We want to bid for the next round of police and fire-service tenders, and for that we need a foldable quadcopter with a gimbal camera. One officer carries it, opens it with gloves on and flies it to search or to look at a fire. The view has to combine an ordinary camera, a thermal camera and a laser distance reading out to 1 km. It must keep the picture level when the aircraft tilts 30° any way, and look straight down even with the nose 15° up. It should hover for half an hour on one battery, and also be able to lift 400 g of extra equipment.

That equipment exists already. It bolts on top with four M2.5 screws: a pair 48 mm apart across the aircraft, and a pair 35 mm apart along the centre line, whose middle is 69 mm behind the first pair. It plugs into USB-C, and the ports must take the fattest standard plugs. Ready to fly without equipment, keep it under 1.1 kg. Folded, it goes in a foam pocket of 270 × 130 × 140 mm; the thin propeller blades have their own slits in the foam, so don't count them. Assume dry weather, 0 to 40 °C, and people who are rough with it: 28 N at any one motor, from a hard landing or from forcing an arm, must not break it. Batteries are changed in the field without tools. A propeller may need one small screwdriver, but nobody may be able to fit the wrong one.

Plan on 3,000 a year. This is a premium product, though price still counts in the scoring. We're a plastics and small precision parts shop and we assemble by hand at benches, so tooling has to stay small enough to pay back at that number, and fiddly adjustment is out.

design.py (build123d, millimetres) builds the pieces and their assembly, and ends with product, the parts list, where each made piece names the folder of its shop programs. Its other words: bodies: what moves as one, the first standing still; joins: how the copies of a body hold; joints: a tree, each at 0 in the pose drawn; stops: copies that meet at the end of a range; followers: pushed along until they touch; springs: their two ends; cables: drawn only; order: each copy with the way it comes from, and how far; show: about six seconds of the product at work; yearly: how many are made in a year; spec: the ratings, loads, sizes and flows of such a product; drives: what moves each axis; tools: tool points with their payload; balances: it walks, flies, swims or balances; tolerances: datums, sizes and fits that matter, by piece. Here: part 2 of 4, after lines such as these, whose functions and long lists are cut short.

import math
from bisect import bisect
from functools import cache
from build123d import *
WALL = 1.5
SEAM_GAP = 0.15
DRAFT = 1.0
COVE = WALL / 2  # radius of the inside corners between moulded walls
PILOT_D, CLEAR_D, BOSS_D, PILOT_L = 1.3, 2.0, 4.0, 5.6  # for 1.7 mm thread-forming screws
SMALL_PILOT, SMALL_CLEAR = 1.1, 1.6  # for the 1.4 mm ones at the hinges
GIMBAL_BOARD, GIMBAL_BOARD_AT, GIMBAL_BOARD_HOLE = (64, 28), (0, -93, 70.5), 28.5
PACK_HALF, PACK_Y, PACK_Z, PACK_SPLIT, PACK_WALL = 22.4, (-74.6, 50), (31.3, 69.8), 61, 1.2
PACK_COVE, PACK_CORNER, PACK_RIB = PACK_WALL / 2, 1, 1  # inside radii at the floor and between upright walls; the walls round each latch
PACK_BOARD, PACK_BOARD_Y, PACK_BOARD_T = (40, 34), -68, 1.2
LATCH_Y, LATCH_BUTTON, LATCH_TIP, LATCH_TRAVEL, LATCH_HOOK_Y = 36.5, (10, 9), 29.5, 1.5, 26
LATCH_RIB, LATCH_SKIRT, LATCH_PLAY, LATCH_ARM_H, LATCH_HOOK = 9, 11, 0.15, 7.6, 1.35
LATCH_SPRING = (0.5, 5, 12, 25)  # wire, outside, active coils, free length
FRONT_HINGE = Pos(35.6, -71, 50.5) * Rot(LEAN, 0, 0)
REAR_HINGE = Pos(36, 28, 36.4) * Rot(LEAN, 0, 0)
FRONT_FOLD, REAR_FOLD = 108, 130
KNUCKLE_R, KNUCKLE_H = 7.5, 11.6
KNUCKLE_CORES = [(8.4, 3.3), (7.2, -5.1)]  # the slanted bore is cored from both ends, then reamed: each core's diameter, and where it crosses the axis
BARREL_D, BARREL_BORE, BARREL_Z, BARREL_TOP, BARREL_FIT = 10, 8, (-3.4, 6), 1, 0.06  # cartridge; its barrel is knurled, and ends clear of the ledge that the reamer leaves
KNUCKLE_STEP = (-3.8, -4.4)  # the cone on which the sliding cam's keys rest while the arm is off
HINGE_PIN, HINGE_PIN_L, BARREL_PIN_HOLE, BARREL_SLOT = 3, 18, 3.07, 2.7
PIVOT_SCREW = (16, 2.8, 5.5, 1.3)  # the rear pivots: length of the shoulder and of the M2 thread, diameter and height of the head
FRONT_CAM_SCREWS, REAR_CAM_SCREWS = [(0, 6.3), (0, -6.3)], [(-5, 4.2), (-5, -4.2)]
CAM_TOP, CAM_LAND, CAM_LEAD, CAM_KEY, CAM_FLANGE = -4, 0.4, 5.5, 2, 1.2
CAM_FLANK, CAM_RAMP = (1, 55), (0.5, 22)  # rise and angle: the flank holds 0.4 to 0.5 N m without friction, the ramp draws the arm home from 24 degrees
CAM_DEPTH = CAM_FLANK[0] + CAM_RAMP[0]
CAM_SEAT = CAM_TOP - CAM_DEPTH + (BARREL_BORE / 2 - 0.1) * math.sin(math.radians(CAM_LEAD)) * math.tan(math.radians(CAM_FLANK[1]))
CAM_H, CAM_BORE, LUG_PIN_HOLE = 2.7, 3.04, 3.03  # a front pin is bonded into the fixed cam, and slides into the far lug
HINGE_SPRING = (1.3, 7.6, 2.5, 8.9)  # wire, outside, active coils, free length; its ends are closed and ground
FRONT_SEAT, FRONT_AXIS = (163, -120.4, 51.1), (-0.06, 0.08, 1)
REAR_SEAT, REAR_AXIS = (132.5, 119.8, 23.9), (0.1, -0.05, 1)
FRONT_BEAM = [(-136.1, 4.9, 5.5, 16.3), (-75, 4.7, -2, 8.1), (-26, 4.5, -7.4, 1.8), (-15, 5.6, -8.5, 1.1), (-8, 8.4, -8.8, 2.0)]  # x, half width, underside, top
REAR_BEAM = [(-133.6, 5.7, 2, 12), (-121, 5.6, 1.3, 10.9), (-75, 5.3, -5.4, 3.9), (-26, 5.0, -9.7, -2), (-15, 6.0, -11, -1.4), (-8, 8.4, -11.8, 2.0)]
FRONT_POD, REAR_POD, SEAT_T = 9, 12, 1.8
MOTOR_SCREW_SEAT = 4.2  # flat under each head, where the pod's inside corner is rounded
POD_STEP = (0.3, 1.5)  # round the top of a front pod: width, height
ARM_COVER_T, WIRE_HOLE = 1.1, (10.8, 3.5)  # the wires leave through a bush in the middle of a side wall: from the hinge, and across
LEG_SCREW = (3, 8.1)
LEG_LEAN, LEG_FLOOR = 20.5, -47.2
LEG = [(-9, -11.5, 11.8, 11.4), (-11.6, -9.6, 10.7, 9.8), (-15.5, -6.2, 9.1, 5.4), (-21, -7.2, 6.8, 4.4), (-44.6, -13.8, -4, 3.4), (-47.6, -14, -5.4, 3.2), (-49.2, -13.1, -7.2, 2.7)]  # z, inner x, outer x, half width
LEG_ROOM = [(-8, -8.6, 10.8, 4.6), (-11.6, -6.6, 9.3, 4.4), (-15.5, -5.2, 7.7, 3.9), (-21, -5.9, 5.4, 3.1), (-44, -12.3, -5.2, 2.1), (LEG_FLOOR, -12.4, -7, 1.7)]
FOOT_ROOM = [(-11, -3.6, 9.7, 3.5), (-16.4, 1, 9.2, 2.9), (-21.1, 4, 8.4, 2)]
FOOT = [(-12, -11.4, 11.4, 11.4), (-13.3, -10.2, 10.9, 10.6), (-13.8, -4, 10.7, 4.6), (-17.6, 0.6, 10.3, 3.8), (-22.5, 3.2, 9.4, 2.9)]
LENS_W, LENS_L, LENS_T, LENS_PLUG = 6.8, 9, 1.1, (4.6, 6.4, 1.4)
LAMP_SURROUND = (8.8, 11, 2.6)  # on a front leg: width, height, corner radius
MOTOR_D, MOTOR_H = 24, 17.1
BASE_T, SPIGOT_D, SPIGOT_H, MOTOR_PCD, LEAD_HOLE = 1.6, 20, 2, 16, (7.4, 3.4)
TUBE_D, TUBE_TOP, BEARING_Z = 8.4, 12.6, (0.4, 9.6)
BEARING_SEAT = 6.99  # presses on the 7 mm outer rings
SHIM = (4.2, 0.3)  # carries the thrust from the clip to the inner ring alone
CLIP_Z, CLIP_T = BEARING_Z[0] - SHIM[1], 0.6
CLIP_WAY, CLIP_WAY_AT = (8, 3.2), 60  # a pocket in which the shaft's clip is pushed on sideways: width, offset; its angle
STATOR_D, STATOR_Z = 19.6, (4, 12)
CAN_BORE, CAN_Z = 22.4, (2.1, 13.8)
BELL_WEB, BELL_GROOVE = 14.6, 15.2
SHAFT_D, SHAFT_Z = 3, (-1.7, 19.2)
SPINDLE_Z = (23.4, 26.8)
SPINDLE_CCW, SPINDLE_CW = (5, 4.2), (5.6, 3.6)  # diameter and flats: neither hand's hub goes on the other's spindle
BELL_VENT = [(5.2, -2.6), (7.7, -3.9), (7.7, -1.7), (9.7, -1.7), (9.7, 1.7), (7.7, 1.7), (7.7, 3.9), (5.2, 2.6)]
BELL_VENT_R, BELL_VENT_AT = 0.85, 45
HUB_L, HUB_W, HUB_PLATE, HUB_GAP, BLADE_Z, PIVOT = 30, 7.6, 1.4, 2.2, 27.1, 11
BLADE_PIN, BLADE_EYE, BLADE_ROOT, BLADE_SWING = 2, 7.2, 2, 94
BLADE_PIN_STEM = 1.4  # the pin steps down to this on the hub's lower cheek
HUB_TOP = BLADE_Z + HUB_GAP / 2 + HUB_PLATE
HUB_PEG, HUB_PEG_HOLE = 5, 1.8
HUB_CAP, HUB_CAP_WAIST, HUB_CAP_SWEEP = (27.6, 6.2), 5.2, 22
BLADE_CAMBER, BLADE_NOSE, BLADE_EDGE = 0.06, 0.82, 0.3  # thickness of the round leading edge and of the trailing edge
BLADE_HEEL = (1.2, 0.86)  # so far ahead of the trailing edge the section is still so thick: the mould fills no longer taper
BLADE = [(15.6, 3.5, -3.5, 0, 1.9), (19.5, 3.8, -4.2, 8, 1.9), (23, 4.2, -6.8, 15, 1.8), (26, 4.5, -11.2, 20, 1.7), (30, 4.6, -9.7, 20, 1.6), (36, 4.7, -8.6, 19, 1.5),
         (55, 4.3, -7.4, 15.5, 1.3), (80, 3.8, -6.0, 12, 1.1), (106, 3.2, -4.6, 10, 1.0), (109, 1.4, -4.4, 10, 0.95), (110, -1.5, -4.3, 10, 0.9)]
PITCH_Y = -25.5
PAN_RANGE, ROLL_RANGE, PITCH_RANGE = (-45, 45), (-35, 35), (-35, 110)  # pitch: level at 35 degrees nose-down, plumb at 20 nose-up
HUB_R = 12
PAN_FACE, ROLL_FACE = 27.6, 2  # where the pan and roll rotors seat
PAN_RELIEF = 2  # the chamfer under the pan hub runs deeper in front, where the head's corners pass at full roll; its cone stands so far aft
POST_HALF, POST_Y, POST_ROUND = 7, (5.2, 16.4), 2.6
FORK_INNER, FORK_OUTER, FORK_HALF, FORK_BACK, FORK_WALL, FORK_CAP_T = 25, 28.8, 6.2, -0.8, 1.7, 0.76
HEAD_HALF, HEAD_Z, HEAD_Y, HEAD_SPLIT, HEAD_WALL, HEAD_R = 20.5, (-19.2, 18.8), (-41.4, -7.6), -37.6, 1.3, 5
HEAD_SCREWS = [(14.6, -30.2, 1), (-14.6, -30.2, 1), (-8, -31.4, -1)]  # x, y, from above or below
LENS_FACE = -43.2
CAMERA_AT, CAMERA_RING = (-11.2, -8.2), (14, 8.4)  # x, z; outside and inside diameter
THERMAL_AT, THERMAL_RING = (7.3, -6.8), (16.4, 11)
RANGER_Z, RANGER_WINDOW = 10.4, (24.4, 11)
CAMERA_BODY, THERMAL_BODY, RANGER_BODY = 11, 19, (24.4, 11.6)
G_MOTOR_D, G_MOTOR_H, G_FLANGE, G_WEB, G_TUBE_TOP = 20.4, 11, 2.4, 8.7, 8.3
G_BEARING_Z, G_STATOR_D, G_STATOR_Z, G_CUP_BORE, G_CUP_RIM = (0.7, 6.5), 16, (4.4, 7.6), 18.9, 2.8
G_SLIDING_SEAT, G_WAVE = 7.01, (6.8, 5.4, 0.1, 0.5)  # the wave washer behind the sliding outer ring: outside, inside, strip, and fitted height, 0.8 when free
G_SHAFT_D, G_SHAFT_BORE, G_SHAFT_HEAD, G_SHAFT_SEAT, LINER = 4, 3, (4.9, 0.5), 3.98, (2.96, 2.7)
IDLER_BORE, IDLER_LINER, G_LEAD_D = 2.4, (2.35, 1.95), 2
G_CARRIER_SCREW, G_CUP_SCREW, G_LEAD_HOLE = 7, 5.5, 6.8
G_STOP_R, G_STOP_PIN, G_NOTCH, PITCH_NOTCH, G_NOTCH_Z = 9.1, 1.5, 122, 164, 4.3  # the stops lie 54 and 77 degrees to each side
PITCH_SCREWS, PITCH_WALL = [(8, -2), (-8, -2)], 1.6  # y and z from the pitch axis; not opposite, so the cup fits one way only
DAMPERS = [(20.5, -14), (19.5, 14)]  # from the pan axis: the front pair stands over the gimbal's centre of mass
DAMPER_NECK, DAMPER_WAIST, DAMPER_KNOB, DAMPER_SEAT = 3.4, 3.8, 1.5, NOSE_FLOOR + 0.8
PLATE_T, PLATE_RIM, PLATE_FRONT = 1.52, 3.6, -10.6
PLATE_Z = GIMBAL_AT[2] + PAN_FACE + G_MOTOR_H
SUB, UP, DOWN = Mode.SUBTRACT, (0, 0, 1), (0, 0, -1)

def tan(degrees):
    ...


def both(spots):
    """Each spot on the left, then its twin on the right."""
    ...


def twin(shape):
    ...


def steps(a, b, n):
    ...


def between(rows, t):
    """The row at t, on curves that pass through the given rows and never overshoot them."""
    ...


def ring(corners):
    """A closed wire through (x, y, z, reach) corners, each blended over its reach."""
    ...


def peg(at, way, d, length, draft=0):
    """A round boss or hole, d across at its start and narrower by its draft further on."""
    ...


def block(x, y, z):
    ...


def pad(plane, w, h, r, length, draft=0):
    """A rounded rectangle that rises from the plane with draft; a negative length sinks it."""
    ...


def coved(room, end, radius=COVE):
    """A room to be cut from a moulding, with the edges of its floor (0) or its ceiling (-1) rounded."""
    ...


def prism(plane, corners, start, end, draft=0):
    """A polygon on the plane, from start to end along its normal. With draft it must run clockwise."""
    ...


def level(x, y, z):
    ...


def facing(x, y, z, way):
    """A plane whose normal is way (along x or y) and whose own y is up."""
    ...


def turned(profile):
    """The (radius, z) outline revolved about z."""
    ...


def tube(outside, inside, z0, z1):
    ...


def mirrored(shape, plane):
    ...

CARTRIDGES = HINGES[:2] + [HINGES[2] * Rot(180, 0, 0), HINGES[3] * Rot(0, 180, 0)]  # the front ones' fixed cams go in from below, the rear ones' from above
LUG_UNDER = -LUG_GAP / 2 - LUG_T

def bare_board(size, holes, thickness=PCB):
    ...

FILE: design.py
def make_gimbal_board():
    return bare_board(GIMBAL_BOARD, both([(GIMBAL_BOARD_HOLE, 0)]))


def make_battery_board():
    return bare_board(PACK_BOARD, [], PACK_BOARD_T)


# ======== Battery ========
PACK_MIDDLE, PACK_LENGTH = sum(PACK_Y) / 2, PACK_Y[1] - PACK_Y[0]
LATCH_SEAT = PACK_HALF - PACK_WALL
SOCKET = (23, 6.4)


def pack_notches():
    """Half of each opening lies in the case, half in the lid: the latches, the socket and the button."""
    latches = twin(pad(facing(20, LATCH_Y, PACK_SPLIT, (1, 0, 0)), LATCH_BUTTON[0] + 2 * LATCH_PLAY, LATCH_BUTTON[1] + 2 * LATCH_PLAY, 4 + LATCH_PLAY, 26))
    x, z = SOCKET[0] / 2 + 0.1, SOCKET[1] / 2 + 0.15
    socket = [(x, z), (x + z * tan(4), 0), (x, -z), (-x, -z), (-x - z * tan(4), 0), (-x, z)]
    return [*latches, prism(facing(0, PACK_Y[0] + 2, PACK_SPLIT, (0, -1, 0)), socket, 0, 25), peg((0, PACK_Y[1] - 2, PACK_SPLIT), (0, 1, 0), 8.1, 25)]


def pack_rooms(way):
    """At the split, facing up or down: the room for cells and board, and a pocket for each latch, whose walls seat its spring and guide its skirt."""
    length, width = LATCH_SEAT - LATCH_RIB, LATCH_BUTTON[0] + 2 * LATCH_PLAY + 0.1
    with BuildSketch() as rooms:
        with Locations((0, PACK_MIDDLE)):
            RectangleRounded(2 * LATCH_SEAT, PACK_LENGTH - 2 * PACK_WALL, 1.4)
        with Locations(*both([(LATCH_SEAT, LATCH_Y)])):
            RectangleRounded(2 * (length + PACK_RIB), width + 2 * PACK_RIB, PACK_CORNER + PACK_RIB, mode=SUB)
        fillet([v for v in rooms.vertices() if abs(v.X) > LATCH_SEAT - 0.01 and abs(v.Y - LATCH_Y) < width / 2 + PACK_RIB + 0.01], PACK_CORNER)
        with Locations(*both([(LATCH_RIB + length / 2, LATCH_Y)])):
            RectangleRounded(length, width, PACK_CORNER)
    return [Pos(0, 0, PACK_SPLIT) * (face if way > 0 else -face) for face in rooms.faces()]


def pack_half(far):
    """One half of the case, from the split to its floor or ceiling at z = far."""
    depth = far - PACK_SPLIT
    way, end = (-1, 0) if depth < 0 else (1, -1)
    split = level(0, PACK_MIDDLE, PACK_SPLIT)
    with BuildPart() as half:
        add(pad(split, 2 * PACK_HALF, PACK_LENGTH, 2.6, depth, 0.6))
        fillet(half.edges().group_by(Axis.Z)[end], PACK_COVE + PACK_WALL)
        add([coved(Solid.extrude_taper(room, (0, 0, depth - way * PACK_WALL), 0.6), end, PACK_COVE) for room in pack_rooms(way)], mode=SUB)
        for y in (PACK_BOARD_Y + 0.7, PACK_BOARD_Y - PACK_BOARD_T - 0.7):  # slots for the board
            add(twin(pad(level(PACK_BOARD[0] / 2 + 0.2, y, far - way * 0.6), 2.4, 1.25, 0, -way * 6, DRAFT)))
        add(pack_notches(), mode=SUB)
    return half.part


def make_battery_case():
    return pack_half(PACK_Z[0])


def make_battery_lid():
    with BuildPart() as lid:
        add(pack_half(PACK_Z[1]))
        # tongues that locate it in the case for the weld
        spots = [(x, y, 1.1, 2) for x, y in both([(LATCH_SEAT - 0.62, PACK_Y[0] + 3.6), (LATCH_SEAT - 0.62, PACK_Y[1] - 4)])]
        spots += [(x, y, 3, 1.1) for x, y in both([(16.5, PACK_Y[0] + PACK_WALL + 0.62), (16, PACK_Y[1] - PACK_WALL - 0.62)])]
        for x, y, w, h in spots:
            add([pad(level(x, y, PACK_SPLIT), w + 0.3 * (w < h), h + 0.3 * (h < w), 0, PACK_Z[1] - PACK_SPLIT - 0.6, -0.6), pad(level(x, y, PACK_SPLIT), w, h, 0, -1.6, DRAFT)])
    return lid.part


def make_battery_latch():
    """A hollow button with a skirt behind it and a hook ahead of it; it slides along x."""
    inner, arm = LATCH_SEAT - 1.3, PACK_HALF + LATCH_TRAVEL + 0.1
    with BuildPart() as latch:
        add(pad(facing(inner, 0, 0, (1, 0, 0)), *LATCH_BUTTON, 4, LATCH_TIP - inner, 0.6))
        fillet(latch.edges().group_by(Axis.X)[-1], 0.8)
        add([block((inner, LATCH_SEAT - 0.05), (-2, 2), (-6, 6)), pad(facing(inner, 0, 0, (1, 0, 0)), *LATCH_BUTTON, 4, LATCH_SKIRT - inner, 0.6)])
        hook = LATCH_HOOK_Y - LATCH_Y
        with BuildSketch(Plane.XY.offset(-LATCH_ARM_H / 2)):
            Polygon((arm, -1), (arm, hook - 4), (arm + 0.8, hook - 4), (arm + 1.3 + LATCH_HOOK, hook - 0.8), (arm + 1.3 + LATCH_HOOK, hook), (arm + 1.3, hook), (arm + 1.3, -1), align=None)
        extrude(amount=LATCH_ARM_H)
        add(peg((LATCH_SKIRT, 0, 0), (1, 0, 0), LATCH_SPRING[1] + 1, LATCH_TIP - LATCH_SKIRT - 1.4, DRAFT), mode=SUB)
    return latch.part


LATCH_SPRING_L = LATCH_TIP - 1.4 - LATCH_RIB


def make_latch_spring():
    return tube(LATCH_SPRING[1], LATCH_SPRING[1] - 2 * LATCH_SPRING[0], 0, LATCH_SPRING_L)


# ======== Hinge cartridges ========
def make_hinge_barrel():
    """Pressed into the knuckle over cam and spring, which it keeps there."""
    r, (low, high) = (BARREL_D + BARREL_FIT) / 2, BARREL_Z
    with BuildPart() as barrel:
        add(turned([(BARREL_BORE / 2, low), (r - 0.3, low), (r, low + 0.3), (r, high - 0.3), (r - 0.3, high), (BARREL_PIN_HOLE / 2, high), (BARREL_PIN_HOLE / 2, high - BARREL_TOP), (BARREL_BORE / 2, high - BARREL_TOP)]))
        with Locations((0, 0, low)):  # two slots key the sliding cam
            Box(2 * BARREL_D, CAM_KEY + 0.1, BARREL_SLOT, align=(Align.CENTER, Align.CENTER, Align.MIN), mode=SUB)
    return barrel.part


def cam_ridge(z, *slopes):
    """A ridge along x with its land at z; each slope is a rise and its angle."""
    half = [(CAM_LAND, z)]
    for rise, angle in slopes:
        half.append((half[-1][0] + rise / tan(angle), half[-1][1] + rise))
    return prism(Plane.YZ, [(-y, z) for y, z in half] + half[::-1], -6, 6)


def make_sliding_cam():
    with BuildPart() as cam:
        Cylinder(BARREL_BORE / 2 - 0.1, CAM_DEPTH + 0.1, align=(Align.CENTER, Align.CENTER, Align.MIN))
        add(cam_ridge(0, (CAM_DEPTH + 0.1, CAM_FLANK[1])), mode=Mode.INTERSECT)
        with BuildSketch(Plane.XY.offset(CAM_DEPTH + 0.1)):
            Circle(BARREL_BORE / 2 - 0.1)
            Rectangle(BARREL_D - 0.5, CAM_KEY - 0.1)
        extrude(amount=CAM_H - CAM_DEPTH - 0.1)
        Hole(HINGE_PIN / 2 + 0.1)
    return cam.part


def fixed_cam(fold, screws, bore):
    """Each groove lies a little beyond an end of the fold, so that the spring pulls the arm against its stop."""
    with BuildPart() as cam:
        with BuildSketch(Plane.XY.offset(LUG_UNDER)):
            Circle(BARREL_BORE / 2 + 0.15)
            for x, y in screws:
                SlotCenterPoint((x / 2, y / 2), (x, y), 3.8)
            with Locations(*screws):
                Circle(SMALL_CLEAR / 2, mode=SUB)
        extrude(amount=-CAM_FLANGE)
        add(peg((0, 0, LUG_UNDER), UP, BARREL_BORE - 0.1, CAM_TOP - LUG_UNDER))
        add([Rot(0, 0, side * (fold / 2 + CAM_LEAD)) * cam_ridge(CAM_TOP - CAM_DEPTH, CAM_FLANK, (CAM_RAMP[0] + 0.2, CAM_RAMP[1])) for side in (1, -1)], mode=SUB)
        add([peg((0, 0, CAM_TOP), DOWN, d, CAM_TOP - z) for d, z in bore], mode=SUB)
    return cam.part


CAM_UNDER, PIVOT_SEAT = LUG_UNDER - CAM_FLANGE, -LUG_UNDER - PIVOT_SCREW[0]


def make_front_fixed_cam():
    return fixed_cam(FRONT_FOLD, FRONT_CAM_SCREWS, [(CAM_BORE, CAM_UNDER)])


def make_rear_fixed_cam():
    """The pivot screw ties it to the tongue, so the spring does not spread the lugs."""
    return fixed_cam(REAR_FOLD, REAR_CAM_SCREWS, [(CAM_BORE, PIVOT_SEAT), (2, CAM_UNDER)])


HINGE_SPRING_L = BARREL_Z[1] - BARREL_TOP - CAM_SEAT - CAM_H


def make_hinge_spring():
    return tube(HINGE_SPRING[1], HINGE_SPRING[1] - 2 * HINGE_SPRING[0], 0, HINGE_SPRING_L)


# ======== Arms and legs ========
def arm_places(seat, axis, hinge):
    """Where the left arm and the right one stand."""
    z = Vector(axis).normalized()
    x = Vector(seat) - hinge.position
    x -= z * x.dot(z)
    return [Plane((side * seat[0], *seat[1:]), x_dir=(side * x.X, x.Y, x.Z), z_dir=(side * z.X, z.Y, z.Z)).location for side in (1, -1)]


ARMS = arm_places(FRONT_SEAT, FRONT_AXIS, FRONT_HINGE) + arm_places(REAR_SEAT, REAR_AXIS, REAR_HINGE)
FRONT_KNUCKLE, REAR_KNUCKLE = ARMS[0].inverse() * CARTRIDGES[0], ARMS[2].inverse() * CARTRIDGES[2]
MOTOR_HOLES = [(MOTOR_PCD / 2 * math.cos(math.radians(a)), MOTOR_PCD / 2 * math.sin(math.radians(a))) for a in (0, 120, 240)]
LEG_HOLES = [(LEG_SCREW[0], side * LEG_SCREW[1]) for side in (1, -1)]
SEAT_UNDER = -SPIGOT_H - SEAT_T
POD_PARTING = -3.4
REAR_LAMP = facing(MOTOR_D / 2 + 0.2, 0, -7.5, (1, 0, 0))


def channel_rows(beam):
    """Stations of the wire channel: x, half width at the rim, underside, ceiling. The walls thicken toward the hinge."""
    rows = [between(beam, x) for x in [beam[0][0] + KNUCKLE_R, *steps(beam[0][0] + 14, -26, 5), -20, -15, -12, -9]]
    return [(x, min(w - 1.3, (2.9, 2.9, 3.7, 4.5)[min(n, 3)]), z0, z1 - 1.4 if x < -13 else SEAT_UNDER - 0.1) for n, (x, w, z0, z1) in enumerate(rows)]


def channel(beam):
    outlines = []
    for x, w, z0, top in channel_rows(beam):
        half = [(w - 0.7, top), (w - 0.5, z0 + ARM_COVER_T + 0.1), (w, z0 + ARM_COVER_T + 0.1), (w + 0.06, z0 - 2)]
        outline = Wire.make_polygon([(x, y, z) for y, z in half[::-1]] + [(x, -y, z) for y, z in half])
        outlines.append(outline.fillet_2d(COVE, outline.vertices().group_by(Axis.Z)[-1]))
    return Solid.make_loft(outlines, True)


def arm_moulding(beam, pod, knuckle, front):
    at = knuckle.position
    with BuildPart() as arm:
        wires = []
        for x in steps(beam[0][0], beam[-1][0], 32):
            _, w, z0, z1 = between(beam, x)
            half = [(w - 0.4, z1, 2.2 if front else 1.2), (w, (z0 + z1) / 2, 1), (w - 0.25, z0, 0.7)]
            wires.append(ring([(x, y, z, r) for y, z, r in half] + [(x, -y, z, r) for y, z, r in half[::-1]]))
        add(Solid.make_loft(wires))
        r = MOTOR_D / 2
        rim = [(r - POD_STEP[0] - 0.06, 0), (r - POD_STEP[0] - 0.03, -POD_STEP[1]), (r - 0.03, -POD_STEP[1])] if front else [(r - 0.06, 0)]
        add(turned([(0, 0), *rim, (r, POD_PARTING), (r - 0.5, -pod), (0, -pod)]))
        add([peg(at, way, 2 * KNUCKLE_R, 8, DRAFT) for way in (UP, DOWN)])
        if front:  # the cheek meets the open stop
            cheek = [(0, 0), (7.4, -3), (7.2, -6.1), (1.4, -7.2)]
            add([prism(level(*at), cheek, 0, end, DRAFT) for end in (8, -8)])
        add([knuckle * peg((0, 0, side * KNUCKLE_H / 2), (0, 0, side), 26, 5) for side in (1, -1)], mode=SUB)
        for (d, z), way in zip(KNUCKLE_CORES, (UP, DOWN) if front else (DOWN, UP)):
            x, y, _ = (knuckle * Pos(0, 0, z)).position
            add(peg((x, y, at.Z), way, d, 9, -DRAFT), mode=SUB)
        # the motor seats on its spigot; pod and wire channel
        add([peg((0, 0, -SEAM_GAP), UP, MOTOR_D + 0.5, 4), peg((0, 0, -SPIGOT_H), UP, SPIGOT_D + 0.2, 3)], mode=SUB)
        add([coved(peg((0, 0, SEAT_UNDER), DOWN, MOTOR_D - 3.6, pod, -DRAFT), -1), channel(beam)], mode=SUB)
        add([peg((x, y, SEAT_UNDER), DOWN, MOTOR_SCREW_SEAT, 2 * COVE) for x, y in MOTOR_HOLES], mode=SUB)
        add([peg((x, y, -pod), UP, BOSS_D, pod + SEAT_UNDER + 0.5, -DRAFT) for x, y in LEG_HOLES])
        holes = [peg((x, y, -pod), UP, PILOT_D, 5.2) for x, y in LEG_HOLES] + [peg((x, y, 0), DOWN, 2.3, 4) for x, y in MOTOR_HOLES]
        add(holes + [peg((-LEAD_HOLE[0], 0, 0), DOWN, LEAD_HOLE[1] + 0.6, 4)], mode=SUB)
        if not front:
            add(pad(REAR_LAMP, LENS_W + 0.2, LENS_L - 0.2, 1.6, -1.5, -DRAFT))
            add(lamp_window(REAR_LAMP), mode=SUB)
    return arm.part


def lamp_window(plane):
    return pad(plane, LENS_PLUG[0] + 0.2, LENS_PLUG[1] + 0.2, 0.9, -3.4, DRAFT)


@cache
def front_arm_moulding():
    return arm_moulding(FRONT_BEAM, FRONT_POD, FRONT_KNUCKLE, True)


@cache
def rear_arm_moulding():
    return arm_moulding(REAR_BEAM, REAR_POD, REAR_KNUCKLE, False)


def wire_hole(beam):
    """Its mouth, where bending strains the wall least."""
    x, w, z0, z1 = between(beam, beam[0][0] + WIRE_HOLE[0])
    return x, w, (z0 + z1) / 2 + (-0.3 if beam is FRONT_BEAM else 0.5)


def drilled_arm(moulding, cartridge, beam):
    """The knuckle's narrow end runs on the fixed cam."""
    x, y, z = wire_hole(beam)
    seat = [(0, 12), (BARREL_D / 2, 12), (BARREL_D / 2, KNUCKLE_STEP[0]), (BARREL_BORE / 2, KNUCKLE_STEP[1]), (BARREL_BORE / 2, -12), (0, -12)]
    with BuildPart() as arm:
        add(moulding)
        add([cartridge * turned(seat), peg((x, 0, z), (0, 1, 0), WIRE_HOLE[1], y + 1)], mode=SUB)
    return arm.part


@cache
def make_front_arm_left():
    return drilled_arm(front_arm_moulding(), FRONT_KNUCKLE, FRONT_BEAM)


def make_front_arm_right():
    return mirrored(make_front_arm_left(), Plane.XZ)


@cache
def make_rear_arm_left():
    return drilled_arm(rear_arm_moulding(), REAR_KNUCKLE, REAR_BEAM)


def make_rear_arm_right():
    return mirrored(make_rear_arm_left(), Plane.XZ)


def arm_cover(beam):
    """The strip that closes the wire channel from below."""
    with BuildPart() as cover:
        for x, w, z0, top in channel_rows(beam)[1:-1]:
            with BuildSketch(Plane.YZ.offset(x)):
                with Locations((0, z0 + 0.1)):
                    Rectangle(2 * w - 0.06, ARM_COVER_T, align=(Align.CENTER, Align.MIN))
        loft(ruled=True)
    return cover.part


def make_front_arm_cover():
    return arm_cover(FRONT_BEAM)


def make_rear_arm_cover():
    return arm_cover(REAR_BEAM)


def oval(z, x0, x1, w):
    """An eight-cornered, well rounded section of a leg."""
    a, b = (x0 + x1) / 2, 0.42 * (x1 - x0) / 2
    corners = [(x1, 0.45 * w), (x1, -0.45 * w), (a + b, -w), (a - b, -w), (x0, -0.45 * w), (x0, 0.45 * w), (a - b, w), (a + b, w)]
    return ring([(x, y, z, 10) for x, y in corners])


def leg_loft(rows, more=0):
    return Solid.make_loft([oval(z - more, x0 - more, x1 + more, w + more) for z, x0, x1, w in rows], True)


LEG_PLACE = Pos(0, 0, -FRONT_POD) * Rot(0, LEG_LEAN, 0)  # the leg's own z runs along it
FRONT_LAMP = facing(11.5, 0, -0.6, (1, 0, 0))


def tip(rows):
    """The level end of a leg, which takes the pad."""
    z, x0, x1, w = rows[-1]
    return Pos((x0 + x1) / 2, 0, z)


@cache
def leg_moulding():
    own = LEG_PLACE.inverse()
    with BuildPart() as leg:
        add(own * leg_loft(LEG))
        add(pad(FRONT_LAMP, *LAMP_SURROUND, -3.2, -DRAFT) - own * block((-20, 20), (-20, 20), (-FRONT_POD, 0)))
        pockets = [pad(level(LEG_SCREW[0] + 1, side * (LEG_SCREW[1] + 2.6), 3), 4.8, 9, 2, -14, -DRAFT) & own * block((-20, 20), (-20, 20), (-40, -FRONT_POD - WALL)) for side in (1, -1)]
        add([own * leg_loft(LEG_ROOM), lamp_window(FRONT_LAMP), *pockets], mode=SUB)
    return leg.part


def make_front_leg():
    with BuildPart() as leg:
        add(leg_moulding())
        add([LEG_PLACE.inverse() * peg((x, y, -FRONT_POD), DOWN, CLEAR_D, WALL) for x, y in LEG_HOLES], mode=SUB)
    return leg.part


def make_rear_foot():
    with BuildPart() as foot:
        add(leg_loft(FOOT))
        add(leg_loft(FOOT_ROOM), mode=SUB)
        add([peg((x, y, -REAR_POD), DOWN, CLEAR_D, 3) for x, y in LEG_HOLES] + [peg((x, y, FOOT[1][0]), DOWN, 3.6, 3) for x, y in LEG_HOLES], mode=SUB)
    return foot.part


def make_lamp_lens():
    with BuildPart() as lens:
        with BuildSketch():
            RectangleRounded(LENS_W, LENS_L - 0.4, 1.6)
        extrude(amount=LENS_T)
        chamfer(lens.edges().group_by(Axis.Z)[-1], 0.4)
        add(pad(Plane.XY, *LENS_PLUG[:2], 0.9, -LENS_PLUG[2], DRAFT))
    return lens.part


# ======== Rotor motors ========
def chamfered(profile, size=0.2, at=()):
    """The outline with the corners of those numbers broken."""
    out = []
    for i, corner in enumerate(profile):
        p = Vector(corner)
        out += [tuple(p + (Vector(profile[j]) - p).normalized() * size)[:2] for j in (i - 1, i + 1)] if i in at else [corner]
    return out


# turned outlines run from the top of the piece down: outside, then the bore
BASE_OUTSIDE = chamfered([(BEARING_SEAT / 2, TUBE_TOP), (TUBE_D / 2 - 0.02, TUBE_TOP), (TUBE_D / 2 - 0.02, STATOR_Z[0]), (4.9, STATOR_Z[0]), (4.9, BASE_T), (MOTOR_D / 2, BASE_T),
                          (MOTOR_D / 2, 0), (SPIGOT_D / 2, 0), (SPIGOT_D / 2, -SPIGOT_H), (3.8, -SPIGOT_H)], at=(1, 5, 6, 8))


BASE_BORE = [(BEARING_SEAT / 2, TUBE_TOP), (BEARING_SEAT / 2, BEARING_Z[1]), (3.1, BEARING_Z[1]), (3.1, BEARING_Z[0] + 3), (BEARING_SEAT / 2, BEARING_Z[0] + 3),
             (BEARING_SEAT / 2, CLIP_Z - 0.3), (3.8, CLIP_Z - 0.3), (3.8, -SPIGOT_H)]


def clip_way():
    with BuildSketch() as way:
        with Locations((CLIP_WAY[1] / 2, 0)):
            SlotCenterToCenter(CLIP_WAY[1], CLIP_WAY[0])
    return way.face()


def make_motor_base():
    with BuildPart() as base:
        add(turned(BASE_OUTSIDE + BASE_BORE[-2:0:-1]))
        add(Pos(0, 0, CLIP_Z) * Rot(0, 0, CLIP_WAY_AT) * Solid.extrude(clip_way(), (0, 0, -3)), mode=SUB)
        with Locations(*MOTOR_HOLES):
            Hole(1)
        with Locations((-LEAD_HOLE[0], 0)):
            Hole(LEAD_HOLE[1] / 2)
    return base.part


def bell_outside(spindle):
    r = spindle[0] / 2
    return chamfered([(0, SPINDLE_Z[1]), (r, SPINDLE_Z[1]), (r, SPINDLE_Z[0]), (3, SPINDLE_Z[0]), (3, 20.6), (2.5, 20.6), (2.5, 18.6), (2.9, 18.2), (4, MOTOR_H + 0.6), (4.2, MOTOR_H),
                      (11.3, MOTOR_H - 0.5), (MOTOR_D / 2, MOTOR_H - 1.1), (MOTOR_D / 2, BELL_GROOVE + 0.25), (11.6, BELL_GROOVE + 0.25), (11.6, BELL_GROOVE - 0.25), (MOTOR_D / 2, BELL_GROOVE - 0.25),
                      (MOTOR_D / 2, CAN_Z[1]), (CAN_BORE / 2 - 0.02, CAN_Z[1]), (CAN_BORE / 2 - 0.02, CAN_Z[1] - 1.4), (10.3, CAN_Z[1] - 1.4)], at=(1, 16, 18))


BELL_BORE = [(10.3, BELL_WEB), (SHAFT_D / 2 + 0.3, BELL_WEB), (SHAFT_D / 2, BELL_WEB + 0.3), (SHAFT_D / 2, SHAFT_Z[1] + 0.1), (0, SHAFT_Z[1] + 0.1)]
BELL_THREAD = 4.7


def bell_vent():
    with BuildSketch() as vent:
        Polygon(*BELL_VENT, align=None)
        fillet([v for v in vent.vertices() if (round(v.X, 1), round(abs(v.Y), 1)) != BELL_VENT[5]], BELL_VENT_R)
    return vent.face()

def motor_bell(spindle):
    with BuildPart() as bell:
        add(turned(bell_outside(spindle) + BELL_BORE))
        add([Rot(0, 0, BELL_VENT_AT + turn) * Solid.extrude(bell_vent(), (0, 0, MOTOR_H + 1)) for turn in (0, 120, 240)], mode=SUB)
        # the hub's flats and screw
        add([block((-4, 4), sorted((side * spindle[1] / 2, side * 4)), SPINDLE_Z) for side in (1, -1)], mode=SUB)
        add([peg((0, 0, SPINDLE_Z[1]), DOWN, 2, BELL_THREAD), peg((0, 0, SPINDLE_Z[1]), DOWN, 1.6, BELL_THREAD + 1)], mode=SUB)
    return bell.part


def make_motor_bell_ccw():
    return motor_bell(SPINDLE_CCW)


def make_motor_bell_cw():
    return motor_bell(SPINDLE_CW)


CAN_OUTSIDE = chamfered([(CAN_BORE / 2, CAN_Z[1]), (MOTOR_D / 2, CAN_Z[1]), (MOTOR_D / 2, CAN_Z[0]), (CAN_BORE / 2, CAN_Z[0])], at=(1, 2))


def make_rotor_can():
    return turned(CAN_OUTSIDE)


# a collar under the bell, and the clip's groove below the bearings
SHAFT_OUTSIDE = chamfered([(0, SHAFT_Z[1]), (SHAFT_D / 2 + 0.01, SHAFT_Z[1]), (SHAFT_D / 2 + 0.01, BELL_WEB), (SHIM[0] / 2, BELL_WEB), (SHIM[0] / 2, TUBE_TOP), (SHAFT_D / 2, TUBE_TOP),
                           (SHAFT_D / 2, CLIP_Z), (1.15, CLIP_Z), (1.15, CLIP_Z - 0.7), (SHAFT_D / 2, CLIP_Z - 0.7), (SHAFT_D / 2, SHAFT_Z[0]), (0, SHAFT_Z[0])], at=(1, 10))


def make_motor_shaft():
    """Hardened and ground."""
    return turned(SHAFT_OUTSIDE)


# ======== Propellers ========
def blade_slot():
    return pad(facing(PIVOT - BLADE_EYE / 2 - 0.55, 0, BLADE_Z, (1, 0, 0)), HUB_W + 3, HUB_GAP - 0.1, 0, HUB_L, -0.6)


HUB_BOTTOM = BLADE_Z - HUB_GAP / 2 - HUB_PLATE


def propeller_hub(spindle):
    with BuildPart() as hub:
        with BuildSketch(Plane.XY.offset(BLADE_Z)):
            SlotOverall(HUB_L, HUB_W)
        extrude(amount=HUB_TOP - BLADE_Z, both=True, taper=DRAFT)
        add(peg((0, 0, HUB_BOTTOM), DOWN, HUB_W - 0.2, HUB_BOTTOM - SPINDLE_Z[0] - SEAM_GAP, 3))
        add(twin(blade_slot()), mode=SUB)
        # the socket bottoms on the spindle and takes its flats; seats for screw, pins and cap
        with BuildSketch(Plane.XY.offset(SPINDLE_Z[0])):
            Circle(spindle[0] / 2 + 0.05)
            Rectangle(HUB_W, spindle[1] + 0.1, mode=Mode.INTERSECT)
        extrude(amount=SPINDLE_Z[1] - SPINDLE_Z[0], mode=SUB)
        with Locations((0, 0, HUB_TOP)):
            CounterBoreHole(1.1, 2.2, 1.7)
        with Locations((PIVOT, 0, HUB_TOP), (-PIVOT, 0, HUB_TOP)):
            CounterBoreHole(BLADE_PIN / 2 + 0.025, 1.8, 0.6, HUB_TOP - BLADE_Z)
            Hole(BLADE_PIN_STEM / 2 + 0.025)
        with Locations((HUB_PEG, 0, HUB_TOP), (-HUB_PEG, 0, HUB_TOP)):
            Hole(HUB_PEG_HOLE / 2)
    return hub.part


def make_propeller_hub_ccw():
    return propeller_hub(SPINDLE_CCW)


def make_propeller_hub_cw():
    return propeller_hub(SPINDLE_CW)


def make_hub_cap():
    """Soft, so that it pulls off the hub's screw."""
    r = HUB_PEG_HOLE / 2
    barbed = turned([(0, HUB_TOP), (r - 0.04, HUB_TOP), (r - 0.04, HUB_BOTTOM), (r + 0.3, HUB_BOTTOM - 0.1), (r - 0.3, HUB_BOTTOM - 1.1), (0, HUB_BOTTOM - 1.1)])
    with BuildPart() as cap:
        with BuildSketch(Plane.XY.offset(HUB_TOP)):
            SlotOverall(*HUB_CAP)
            with GridLocations(1, HUB_CAP_WAIST + 2 * HUB_CAP_SWEEP, 1, 2):
                Circle(HUB_CAP_SWEEP, mode=SUB)
        extrude(amount=0.9, taper=20)
        add([Pos(x, 0) * barbed for x in (HUB_PEG, -HUB_PEG)])
    return cap.part


def blade_edges(row):
    """Leading edge, crest of the camber and trailing edge of a station, as (x, y, z) from the pivot."""
    r, lead, trail, pitch, t = row
    camber = BLADE_CAMBER * (lead - trail) * (r > BLADE[1][0])
    return [(r - PIVOT, y, y * tan(pitch) + lift) for y, lift in ((lead, 0), (lead + 0.35 * (trail - lead), camber), (trail, 0))]


@cache
def make_blade_ccw():
    with BuildPart() as blade:
        wires = []
        for row in BLADE:
            nose, crest, tail = map(Vector, blade_edges(row))
            heel = tail + (crest - tail).normalized() * BLADE_HEEL[0]
            lead, aft, trail = (1.6, 1.75, 1.6) if row is BLADE[0] else (BLADE_NOSE, BLADE_HEEL[1], BLADE_EDGE)
            corners = list(zip((nose, crest, heel, tail), (lead, 1.1 * row[4], aft, trail), (0.9, 3, 0.4, 0.2)))
            wires.append(ring([(x, y, z + side * thick / 2, reach) for side in (1, -1) for (x, y, z), thick, reach in corners[::side]]))
        add(Solid.make_loft(wires, True))
        with BuildSketch():
            with Locations((BLADE_EYE / 2 + 1, 0)):
                SlotOverall(2 * BLADE_EYE + 2, BLADE_EYE)
        extrude(amount=BLADE_ROOT / 2, both=True, taper=2)
        Hole(BLADE_PIN / 2 + 0.1)
    return blade.part


def make_blade_cw():
    return mirrored(make_blade_ccw(), Plane.XZ)


RIVET_HEAD, RIVET_TAIL, RIVET_GRIP = (3.4, 0.55), (2.2, 0.5), HUB_GAP + 2 * HUB_PLATE - 0.6
RIVET_SHOULDER = RIVET_GRIP - HUB_PLATE


def rivet_outline(*tail):
    return [(0, RIVET_HEAD[1]), (RIVET_HEAD[0] / 2, RIVET_HEAD[1]), (RIVET_HEAD[0] / 2, 0), (BLADE_PIN / 2, 0), (BLADE_PIN / 2, -RIVET_SHOULDER), (BLADE_PIN_STEM / 2, -RIVET_SHOULDER), *tail]


def make_blade_pin():
    """A flat-headed shoulder rivet. Its spun tail clamps the hub's lower cheek against the shoulder, so the blade stays free."""
    r, end = RIVET_TAIL[0] / 2, -RIVET_GRIP - RIVET_TAIL[1]
    return turned(rivet_outline((BLADE_PIN_STEM / 2, -RIVET_GRIP), (r, -RIVET_GRIP), (r, end), (0, end)))


# ======== Gimbal motors: z runs from the carrier's face to the rotor's ========
CARRIER_OUTSIDE = chamfered([(G_SLIDING_SEAT / 2, G_TUBE_TOP), (TUBE_D / 2 - 0.02, G_TUBE_TOP), (TUBE_D / 2 - 0.02, G_STATOR_Z[0]), (4.8, G_STATOR_Z[0]), (4.8, G_FLANGE),
                             (G_MOTOR_D / 2, G_FLANGE), (G_MOTOR_D / 2, 0), (3.8, 0)], at=(1, 6))
G_SHOULDERS = (G_BEARING_Z[0] + 2, G_BEARING_Z[1] - G_WAVE[3])
CARRIER_BORE = [(G_SLIDING_SEAT / 2, G_TUBE_TOP), (G_SLIDING_SEAT / 2, G_SHOULDERS[1]), (3, G_SHOULDERS[1]), (3, G_SHOULDERS[0]), (BEARING_SEAT / 2, G_SHOULDERS[0]), (BEARING_SEAT / 2, 0.4), (3.8, 0.4), (3.8, 0)]
CARRIER_HOLES = [(0, side * G_CARRIER_SCREW) for side in (1, -1)]
CUP_HOLES = [(side * G_CUP_SCREW, 0) for side in (1, -1)]
PITCH_MIDDLE = sum(PITCH_RANGE) / 2
PITCH_CUP_HOLES = [tuple(Vector(-y, -z).rotate(Axis.Z, PITCH_MIDDLE))[:2] for y, z in PITCH_SCREWS]


def make_gimbal_carrier():
    with BuildPart() as carrier:
        add(turned(CARRIER_OUTSIDE + CARRIER_BORE[-2:0:-1]))
        with Locations(*CARRIER_HOLES):
            Hole(0.8)
        with Locations((-G_LEAD_HOLE, 0)):
            Hole(G_LEAD_D / 2)
        with Locations((G_STOP_R, 0)):
            Hole(G_STOP_PIN / 2)
    return carrier.part


CUP_OUTSIDE = chamfered([(G_SHAFT_SEAT / 2, G_MOTOR_H), (G_MOTOR_D / 2, G_MOTOR_H), (G_MOTOR_D / 2, G_CUP_RIM), (G_CUP_BORE / 2, G_CUP_RIM)], 0.3, at=(1,))
CUP_BORE = [(G_CUP_BORE / 2, G_WEB), (G_SHAFT_SEAT / 2 + 0.2, G_WEB), (G_SHAFT_SEAT / 2, G_WEB + 0.2)]


def notch_x(notch):
    return G_MOTOR_D / 2 * math.cos(math.radians(notch / 2))


def rotor_cup(notch, holes):
    """The carrier's stop pin runs in the notch of its rim."""
    with BuildPart() as cup:
        add(turned(CUP_OUTSIDE + CUP_BORE))
        with Locations(*holes):
            Hole(0.8)
        add(block((notch_x(notch), G_MOTOR_D), (-12, 12), (0, G_NOTCH_Z)), mode=SUB)
    return cup.part


def make_gimbal_cup():
    return rotor_cup(G_NOTCH, CUP_HOLES)


def make_pitch_cup():
    return rotor_cup(PITCH_NOTCH, PITCH_CUP_HOLES)


G_SHAFT_END = G_BEARING_Z[0] - G_SHAFT_HEAD[1]
G_SHAFT_OUTSIDE = chamfered([(G_SHAFT_BORE / 2, G_MOTOR_H), (G_SHAFT_D / 2, G_MOTOR_H), (G_SHAFT_D / 2, G_BEARING_Z[0]), (G_SHAFT_HEAD[0] / 2, G_BEARING_Z[0]),
                             (G_SHAFT_HEAD[0] / 2, G_SHAFT_END), (G_SHAFT_BORE / 2, G_SHAFT_END)], at=(1,))


def make_gimbal_shaft():
    """Its head bears on the inner ring alone. The cup is pressed on until flush, which loads the wave washer."""
    return turned(G_SHAFT_OUTSIDE)


# ======== Gimbal links ========
DAMPER_H = PLATE_Z - DAMPER_SEAT - WALL


def make_damper_plate():
    """Lies on the four dampers and carries the pan motor."""
    (front_x, front), (rear_x, rear) = DAMPERS
    half = [(rear_x + PLATE_RIM, rear + PLATE_RIM), (front_x + PLATE_RIM, front - PLATE_RIM), (front_x - PLATE_RIM - 1, front - PLATE_RIM), (front_x - 2 * PLATE_RIM - 2, PLATE_FRONT)]
    with BuildPart() as plate:
        with BuildSketch() as sketch:
            Polygon(*half[::-1], *[(-x, y) for x, y in half], align=None)
            fillet(sketch.vertices(), PLATE_RIM - 0.1)
            with Locations(*both(DAMPERS)):
                Circle(DAMPER_NECK / 2, mode=SUB)
            with Locations(*CARRIER_HOLES):
                Circle(0.9, mode=SUB)
            with Locations((-3.2, 0)):
                SlotOverall(10.4, 4, mode=SUB)
        extrude(amount=PLATE_T)
    return plate.part


def make_damper():
    """Silicone of 30 Shore A. Each knob has a lead-in, and a rod in the blind bore stretches the lower one through the frame.
    On four, the gimbal bounces at about 35 Hz and nods at about 12, well under the rotors' 110 Hz in hover."""
    n, top = DAMPER_NECK / 2, DAMPER_H + PLATE_T
    return turned([(0, -WALL - DAMPER_KNOB), (n - 0.5, -WALL - DAMPER_KNOB), (n + 0.7, -WALL - 0.3), (n + 0.7, -WALL), (n, -WALL), (n, 0), (2.8, 0), (2.8, 0.5), (DAMPER_WAIST / 2, 1),
                   (DAMPER_WAIST / 2, DAMPER_H - 1), (2.8, DAMPER_H - 0.5), (2.8, DAMPER_H), (n, DAMPER_H), (n, top), (n + 0.7, top), (n + 0.7, top + 0.3), (n - 0.3, top + DAMPER_KNOB),
                   (0.6, top + DAMPER_KNOB), (0.6, -WALL - 0.6), (0, -WALL - 0.6)])


ROLL_SEAT = ROLL_FACE + G_MOTOR_H
PAN_CUP_TOP = PAN_FACE + 4.2
ROLL_FRONT = 4.4


POST_PARTING = 10
HUB_UNDER = Plane((0, 0, PAN_FACE - 3.2), z_dir=(0, tan(1.5), 1))


def cable_groove():
    return pad(level(0, 4.1, PAN_FACE + 1), 4.2, 11.8, 1.9, -2.8, 3)


@cache
def pan_arm_casting():
    back, behind = (0, 1, 0), POST_Y[1]
    with BuildPart() as arm:
        add(turned([(0, PAN_FACE - 4), (HUB_R - 1.8, PAN_FACE - 4), (HUB_R + 0.2, PAN_FACE - 2), (HUB_R + 0.2, PAN_CUP_TOP), (0, PAN_CUP_TOP)]))
        relief = turned([(0, PAN_FACE - 4), (HUB_R - 1.6, PAN_FACE - 4), (HUB_R + 2.4, PAN_FACE), (HUB_R + 2.4, PAN_CUP_TOP), (0, PAN_CUP_TOP)])
        add(Pos(0, PAN_RELIEF) * relief, mode=Mode.INTERSECT)
        split(bisect_by=HUB_UNDER)
        for way, housing, post in ((-1, ROLL_FRONT, POST_Y[0]), (1, behind, behind)):
            add(peg((0, POST_PARTING, 0), (0, way, 0), 2 * HUB_R + 0.4, abs(housing - POST_PARTING), 1.5))
            column = pad(facing(0, POST_PARTING, PAN_FACE - 9.2, (0, way, 0)), 2 * POST_HALF + 0.4, 22, 2.8, abs(post - POST_PARTING), 1.5)
            add(column.fillet(POST_ROUND, column.edges().group_by(Axis.Y)[0]) if way < 0 else column)
        # motor cups, the hollow of the post and the cable's groove
        add([peg((0, 0, PAN_FACE), UP, G_MOTOR_D + 0.15, 5, -2), peg((0, ROLL_SEAT, 0), (0, -1, 0), G_MOTOR_D + 0.3, 10, -2), cable_groove()], mode=SUB)
        add([peg((0, behind, 0), (0, -1, 0), 2 * HUB_R - 2.6, behind - ROLL_SEAT - 1.4, 3), pad(facing(0, behind, PAN_FACE - 11.6, back), 2 * POST_HALF - 2.6, 22, 1.4, -(behind - ROLL_SEAT - 1.4), 3)], mode=SUB)
        add([pad(facing(0, behind, PAN_FACE - 9.1, back), 2 * POST_HALF - 3.4, 10, 1.4, POST_Y[0] + 1.5 - behind, 2), pad(facing(0, behind, PAN_FACE - 2.4, back), 3.4, 4.6, 1, -8, 2)], mode=SUB)
        add(pad(facing(0, behind, 3, back), 4.4, 10.6, 2, -4, 2), mode=SUB)
    return arm.part


MICRO_HEAD = 2.6
PAN_SCREWS = [((x, 0, HUB_UNDER.origin.Z), UP) for x, _ in CUP_HOLES]
ROLL_SCREWS = [((x, ROLL_SEAT + 1.4, 0), (0, -1, 0)) for _, x in CARRIER_HOLES]


def countersunk(at, way, length):
    return [peg(at, way, 1.8, length), peg(Vector(at) - Vector(way) * 0.2, way, MICRO_HEAD + 0.5, 0.65, 45)]


def make_pan_arm():
    with BuildPart() as arm:
        add(pan_arm_casting())
        add([hole for screw in PAN_SCREWS for hole in countersunk(*screw, 4)] + [peg(*screw, 1.8, 2) for screw in ROLL_SCREWS], mode=SUB)
    return arm.part


def make_post_cover():
    """Closes the back of the pan arm."""
    with BuildPart() as cover:
        with BuildSketch() as outline:
            Circle(HUB_R - 0.2)
            RectangleRounded(2 * POST_HALF - 0.4, PAN_FACE + 1.2, 2.2, align=(Align.CENTER, Align.MIN))
        extrude(amount=FORK_CAP_T)
    return cover.part


def fork_side(less):
    """The keyhole outline of the fork's sides, about the pitch axis; its x points aft."""
    with BuildSketch() as side:
        Circle(HUB_R - less)
        with Locations(((-PITCH_Y - 1.2 - less) / 2, 0)):
            Rectangle(-PITCH_Y - 1.2 - less, 2 * (FORK_HALF - less))
        fillet(side.vertices().group_by(Axis.X)[-2], 2)
    return side.sketch


FORK_STOCK = 0.5
FORK_SIDE = Plane((-FORK_OUTER, PITCH_Y, 0), x_dir=(0, 1, 0), z_dir=(1, 0, 0))


def fork_hollow(rim):
    return Solid.extrude((FORK_SIDE * fork_side(rim)).face(), (FORK_OUTER - FORK_INNER - FORK_WALL, 0, 0))


def fork_groove():
    """Its floor falls away at both ends, where the cables bend into the sides."""
    side, floor = FORK_INNER + FORK_WALL, ROLL_FACE - 1.5
    bend = prism(Plane.XY, [(side - 4, floor), (side, floor - 3.2), (side + 0.4, floor - 3.2), (side + 0.4, floor + 1), (side - 4, floor + 1)], -0.85, 0.85)
    return pad(facing(0, ROLL_FACE + 1, 0, (0, -1, 0)), 2 * FORK_OUTER - 3.4, 2, 0, 2.5, 3) + twin(bend)


@cache
def fork_casting():
    inner = FORK_INNER - FORK_STOCK
    with BuildPart() as fork:
        half = [(inner, PITCH_Y - HUB_R - 1), (inner, FORK_BACK - 2.6), (inner - 2.6, FORK_BACK)]
        outer = [(FORK_OUTER - 5, ROLL_FACE + FORK_STOCK), (FORK_OUTER, FORK_BACK - 0.6), (FORK_OUTER, PITCH_Y - HUB_R - 1)]
        plan = half + [(-x, y) for x, y in half[::-1]] + [(-x, y) for x, y in outer[::-1]] + outer
        add([prism(Plane.XY, plan, 0, end, DRAFT) for end in (HUB_R + 1, -HUB_R - 1)])
        add(block((FORK_OUTER - 1, FORK_OUTER), (PITCH_Y - HUB_R, FORK_BACK - 0.6), (-HUB_R, HUB_R)))
        add(block((-FORK_OUTER, 1 - FORK_OUTER), (PITCH_Y - HUB_R, FORK_BACK - 0.6), (-HUB_R, HUB_R)))
        keep = Solid.extrude((FORK_SIDE * fork_side(0)).face(), (2 * FORK_OUTER, 0, 0))
        add(keep + block((-FORK_OUTER, FORK_OUTER), (-5, 5), (-FORK_HALF, FORK_HALF)) + peg((0, -2, 0), (0, 1, 0), 17, 6), mode=Mode.INTERSECT)
        # hollow sides and the cable's groove
        add([*twin(fork_hollow(1.3)), fork_groove()], mode=SUB)
        add(twin(block((FORK_INNER + FORK_WALL, FORK_OUTER + 1), (FORK_BACK - 3, 1), (-0.9, 0.9))), mode=SUB)
    return fork.part


IDLER_D = 4
# holes through the sides: side, y and z from the pitch axis, diameter
FORK_HOLES = [(-1, 0, side * G_CARRIER_SCREW, 1.8) for side in (1, -1)] + [(-1, G_LEAD_HOLE, 0, 2.6), (1, 0, 0, 5)] + [(1, 0, side * G_CUP_SCREW, 1.6) for side in (1, -1)]


def make_fork():
    with BuildPart() as fork:
        add(fork_casting())
        # the seats of the pitch and roll motors are milled
        add([block((-FORK_INNER, FORK_INNER), (PITCH_Y - 20, PITCH_Y + HUB_R + 4), (-20, 20)) - block((-20, 20), (-60, 0), (-30, 30)), block((-40, 40), (ROLL_FACE, 9), (-20, 20))], mode=SUB)
        add([peg((side * FORK_OUTER, PITCH_Y + y, z), (-side, 0, 0), d, 5) for side, y, z, d in FORK_HOLES], mode=SUB)
        add([hole for x, _ in CUP_HOLES for hole in countersunk((0, FORK_BACK, x), (0, 1, 0), 4)], mode=SUB)
    return fork.part


def make_fork_cap():
    with BuildPart() as cap:
        extrude(fork_side(0.45), amount=FORK_CAP_T)
    return cap.part


IDLER_FLANGE, IDLER_NECK, IDLER_L = 0.8, FORK_WALL + 0.8, FORK_WALL + 5
IDLER_OUTSIDE = chamfered([(IDLER_BORE / 2, IDLER_FLANGE), (7.4, IDLER_FLANGE), (7.4, 0), (2.47, 0), (2.47, -IDLER_NECK), (IDLER_D / 2 - 0.01, -IDLER_NECK),
                           (IDLER_D / 2 - 0.01, -IDLER_L), (IDLER_BORE / 2, -IDLER_L)], at=(1, 6))


def make_idler_pin():
    """Hollow pivot of the head; the camera cable runs through it."""
    with BuildPart() as pin:
        add(turned(IDLER_OUTSIDE))
        with Locations(*[(x, y, IDLER_FLANGE) for x, y in CUP_HOLES]):
            CounterSinkHole(0.9, MICRO_HEAD / 2 + 0.05, counter_sink_angle=90)
    return pin.part


HEAD_MIDDLE, HEAD_H = sum(HEAD_Z) / 2, HEAD_Z[1] - HEAD_Z[0]
HEAD_BOSS = FORK_INNER - 0.5
HEAD_PARTING = facing(0, HEAD_SPLIT, HEAD_MIDDLE, (0, -1, 0))
IDLER_BEARING_X, PITCH_SEAT = HEAD_BOSS - 4.3, G_MOTOR_H - FORK_INNER
# bores on the pitch axis: side, diameter, depth
HEAD_BORES = [(-1, G_MOTOR_D + 0.1, HEAD_BOSS + PITCH_SEAT), (-1, G_MOTOR_D + 0.6, 2.3), (1, 8.99, HEAD_BOSS - IDLER_BEARING_X)]
PITCH_HOLES = [(PITCH_Y + y, z) for y, z in PITCH_SCREWS]
HEAD_DRIVER_HOLE, HUB_FLARE = 3.8, 1.2


def hub_cores():
    return [peg((HEAD_BOSS, PITCH_Y, 0), (-1, 0, 0), 8.4, 7, 2), peg((-HEAD_BOSS, PITCH_Y, 0), (1, 0, 0), G_MOTOR_D - 0.4, 7, 2)]


@cache
def head_casting():
    depth = HEAD_Y[1] - HEAD_SPLIT
    with BuildPart() as head:
        add(pad(HEAD_PARTING, 2 * HEAD_HALF, HEAD_H, HEAD_R, -depth, DRAFT))
        outside = fillet(head.edges().group_by(Axis.Y)[-1], 4.2)
        add(twin(peg((HEAD_BOSS, PITCH_Y, 0), (-1, 0, 0), 2 * HUB_R - 0.2, 5, -4)))
        add(twin(peg((HEAD_HALF + HUB_FLARE, PITCH_Y, 0), (-1, 0, 0), 2 * HUB_R, HUB_FLARE + 0.8, -40).split(HEAD_PARTING, Keep.BOTTOM)))
        room = pad(HEAD_PARTING, 2 * (HEAD_HALF - HEAD_WALL), HEAD_H - 2 * HEAD_WALL, HEAD_R - HEAD_WALL, HEAD_WALL + 0.3 - depth, DRAFT)
        add(room.fillet(2.8, room.edges().group_by(Axis.Y)[-1]), mode=SUB)
        # the wall that the pitch motor is screwed to, the cores for it and the idler bearing, and the driver's way to the fork's screws
        add(pad(facing(PITCH_SEAT + PITCH_WALL / 2 - 0.2, HEAD_SPLIT + 1.5, -8, (0, 1, 0)), PITCH_WALL, 20, 0, depth - 2.8, -0.6) & outside)
        add(hub_cores() + [peg((0, HEAD_Y[1], z), (0, -1, 0), HEAD_DRIVER_HOLE, 2, 2) for z, _ in CUP_HOLES], mode=SUB)
        add(peg((HEAD_BOSS, PITCH_Y, 0), (-1, 0, 0), 2 * HUB_R - 3, 3.4, 3) - peg((HEAD_BOSS, PITCH_Y, 0), (-1, 0, 0), 12.4, 3.4, -3), mode=SUB)
    return head.part


def head_screw(x, y, side):
    """Where a screw's head lies on the housing, and the way in."""
    return (x, y, HEAD_Z[side > 0] - side * (y - HEAD_SPLIT) * tan(DRAFT)), (0, 0, -side)


def make_head_housing():
    with BuildPart() as head:
        add(head_casting())
        add([peg((side * HEAD_BOSS, PITCH_Y, 0), (-side, 0, 0), d, depth) for side, d, depth in HEAD_BORES], mode=SUB)
        add([hole for screw in HEAD_SCREWS for hole in countersunk(*head_screw(*screw), 2)], mode=SUB)
        for y, z in PITCH_HOLES:  # the cup's screws are driven through the idler's hub; their heads lie on spot faces
            add([peg((HEAD_BOSS, y, z), (-1, 0, 0), HEAD_DRIVER_HOLE, HEAD_BOSS - PITCH_SEAT - PITCH_WALL + 0.2), peg((0, y, z), (-1, 0, 0), 1.8, -PITCH_SEAT)], mode=SUB)
    return head.part


def lens_plane(at, y):
    return facing(at[0], y, at[1], (0, -1, 0))


RING_T, TAB_T = 1.6, 2.2
HEAD_INSIDE, RING_SEAT = HEAD_SPLIT - 1.4, LENS_FACE + RING_T + 0.2
RANGER_SEAT, CAST_DRAFT = (RANGER_WINDOW[0] - 2.64, RANGER_WINDOW[1] - 2.24), 2  # the seats of window and rings open toward the face


@cache
def head_front_casting():
    ahead, behind = (0, -1, 0), (0, 1, 0)
    lenses = ((CAMERA_AT, CAMERA_RING), (THERMAL_AT, THERMAL_RING))
    with BuildPart() as front:
        add(pad(HEAD_PARTING, 2 * HEAD_HALF, HEAD_H, HEAD_R, HEAD_SPLIT - HEAD_Y[0], 4))
        fillet(front.edges().group_by(Axis.Y)[0], 2.8)
        add([peg((at[0], LENS_FACE, at[1]), behind, d, 3, -8) for at, d in ((CAMERA_AT, CAMERA_RING[0] + 2), (THERMAL_AT, THERMAL_RING[0] + 4.4))])
        add(pad(facing(-3.6, LENS_FACE, CAMERA_AT[1], ahead), 15, CAMERA_RING[0] + 1.2, 0, -3, -8))
        add(pad(HEAD_PARTING, 2 * (HEAD_HALF - HEAD_WALL) - 0.4, HEAD_H - 2 * HEAD_WALL - 0.4, HEAD_R - HEAD_WALL, 1.4, 10), mode=SUB)
        add([pad(facing(0, HEAD_Y[0], RANGER_Z, behind), *RANGER_WINDOW, 2.6, 1.4, 20), pad(facing(0, HEAD_INSIDE, RANGER_Z, ahead), *RANGER_SEAT, 1.8, HEAD_INSIDE - HEAD_Y[0], -CAST_DRAFT)], mode=SUB)
        for at, (outside, inside) in lenses:
            add([peg((at[0], RING_SEAT, at[1]), ahead, outside + 0.06, RING_SEAT - LENS_FACE, -CAST_DRAFT), peg((at[0], LENS_FACE, at[1]), behind, inside + 2.1, 5, 1)], mode=SUB)
        for x, y, side in HEAD_SCREWS:  # tabs for the housing's screws
            z = HEAD_Z[side > 0] - side * (HEAD_WALL + 0.03 + TAB_T / 2)
            add(pad(facing(x, HEAD_SPLIT - 1.6, z, behind), 3.8, TAB_T, 0, y + 3.8 - HEAD_SPLIT, DRAFT))
        # ribs clock the three modules: a shelf between rangefinder and thermal core, the rangefinder's two cheeks, and two for the camera
        under, over = THERMAL_AT[1] + THERMAL_BODY / 2, RANGER_Z - RANGER_BODY[1] / 2
        ribs = [(4.5, (under + over) / 2, 13, over - under - 0.04, 9.5)] + both([(RANGER_BODY[0] / 2 + 0.72, RANGER_Z - 1, 1.4, 6, 4)])
        ribs += [(CAMERA_AT[0] + 1.5, CAMERA_AT[1] + side * (CAMERA_BODY / 2 + 0.72), 6, 1.4, 2.2) for side in (1, -1)]
        add([pad(facing(x, HEAD_INSIDE, z, behind), w, h, 0, length, DRAFT) for x, z, w, h, length in ribs])
    return front.part


def make_head_front():
    with BuildPart() as front:
        add(head_front_casting())
        add([peg(*head_screw(*screw), 1.6, 5) for screw in HEAD_SCREWS], mode=SUB)
    return front.part


def ring_outline(outside, inside):
    return chamfered([(inside / 2, RING_T), (outside / 2, RING_T), (outside / 2, 0), (inside / 2, 0)], at=(1,))


def make_camera_ring():
    return turned(ring_outline(*CAMERA_RING))


RING_NOTCHES = [(7.2 * x, 7.2 * y) for x, y in ((1, 0), (0, 1), (-1, 0), (0, -1))]


def make_thermal_ring():
    with BuildPart() as lens_ring:
        add(turned(ring_outline(*THERMAL_RING)))
        with Locations(*RING_NOTCHES):
            Hole(0.5)
    return lens_ring.part


# ======== Bought parts, modelled simply ========
def screw(d, length, head_d, head_h, point):
    """A pan head screw with a cross recess."""
    with BuildPart() as part:
        add(turned([(0, head_h), (0.33 * head_d, head_h), (head_d / 2, 0.5 * head_h), (head_d / 2, 0), (d / 2, 0), (d / 2, point - length), (d / 2 - min(point, 0.4 * d), -length), (0, -length)]))
        with Locations((0, 0, head_h)), PolarLocations(0, 2, angular_range=180):
            Box(0.5 * head_d, 0.12 * head_d, head_h, mode=SUB)
    return part.part


def make_tapping_screw(d, length):
    return screw(d, length, round(1.9 * d, 1), 0.83 * d, 0.8 * d)


def make_micro_screw(length):
    """M1.6 with a small countersunk head."""
    with BuildPart() as part:
        add(turned([(0, 0), (MICRO_HEAD / 2, 0), (0.8, 0.8 - MICRO_HEAD / 2), (0.8, -length), (0, -length)]))
        with PolarLocations(0, 2, angular_range=180):
            Box(1.4, 0.35, 0.9, mode=SUB)
    return part.part
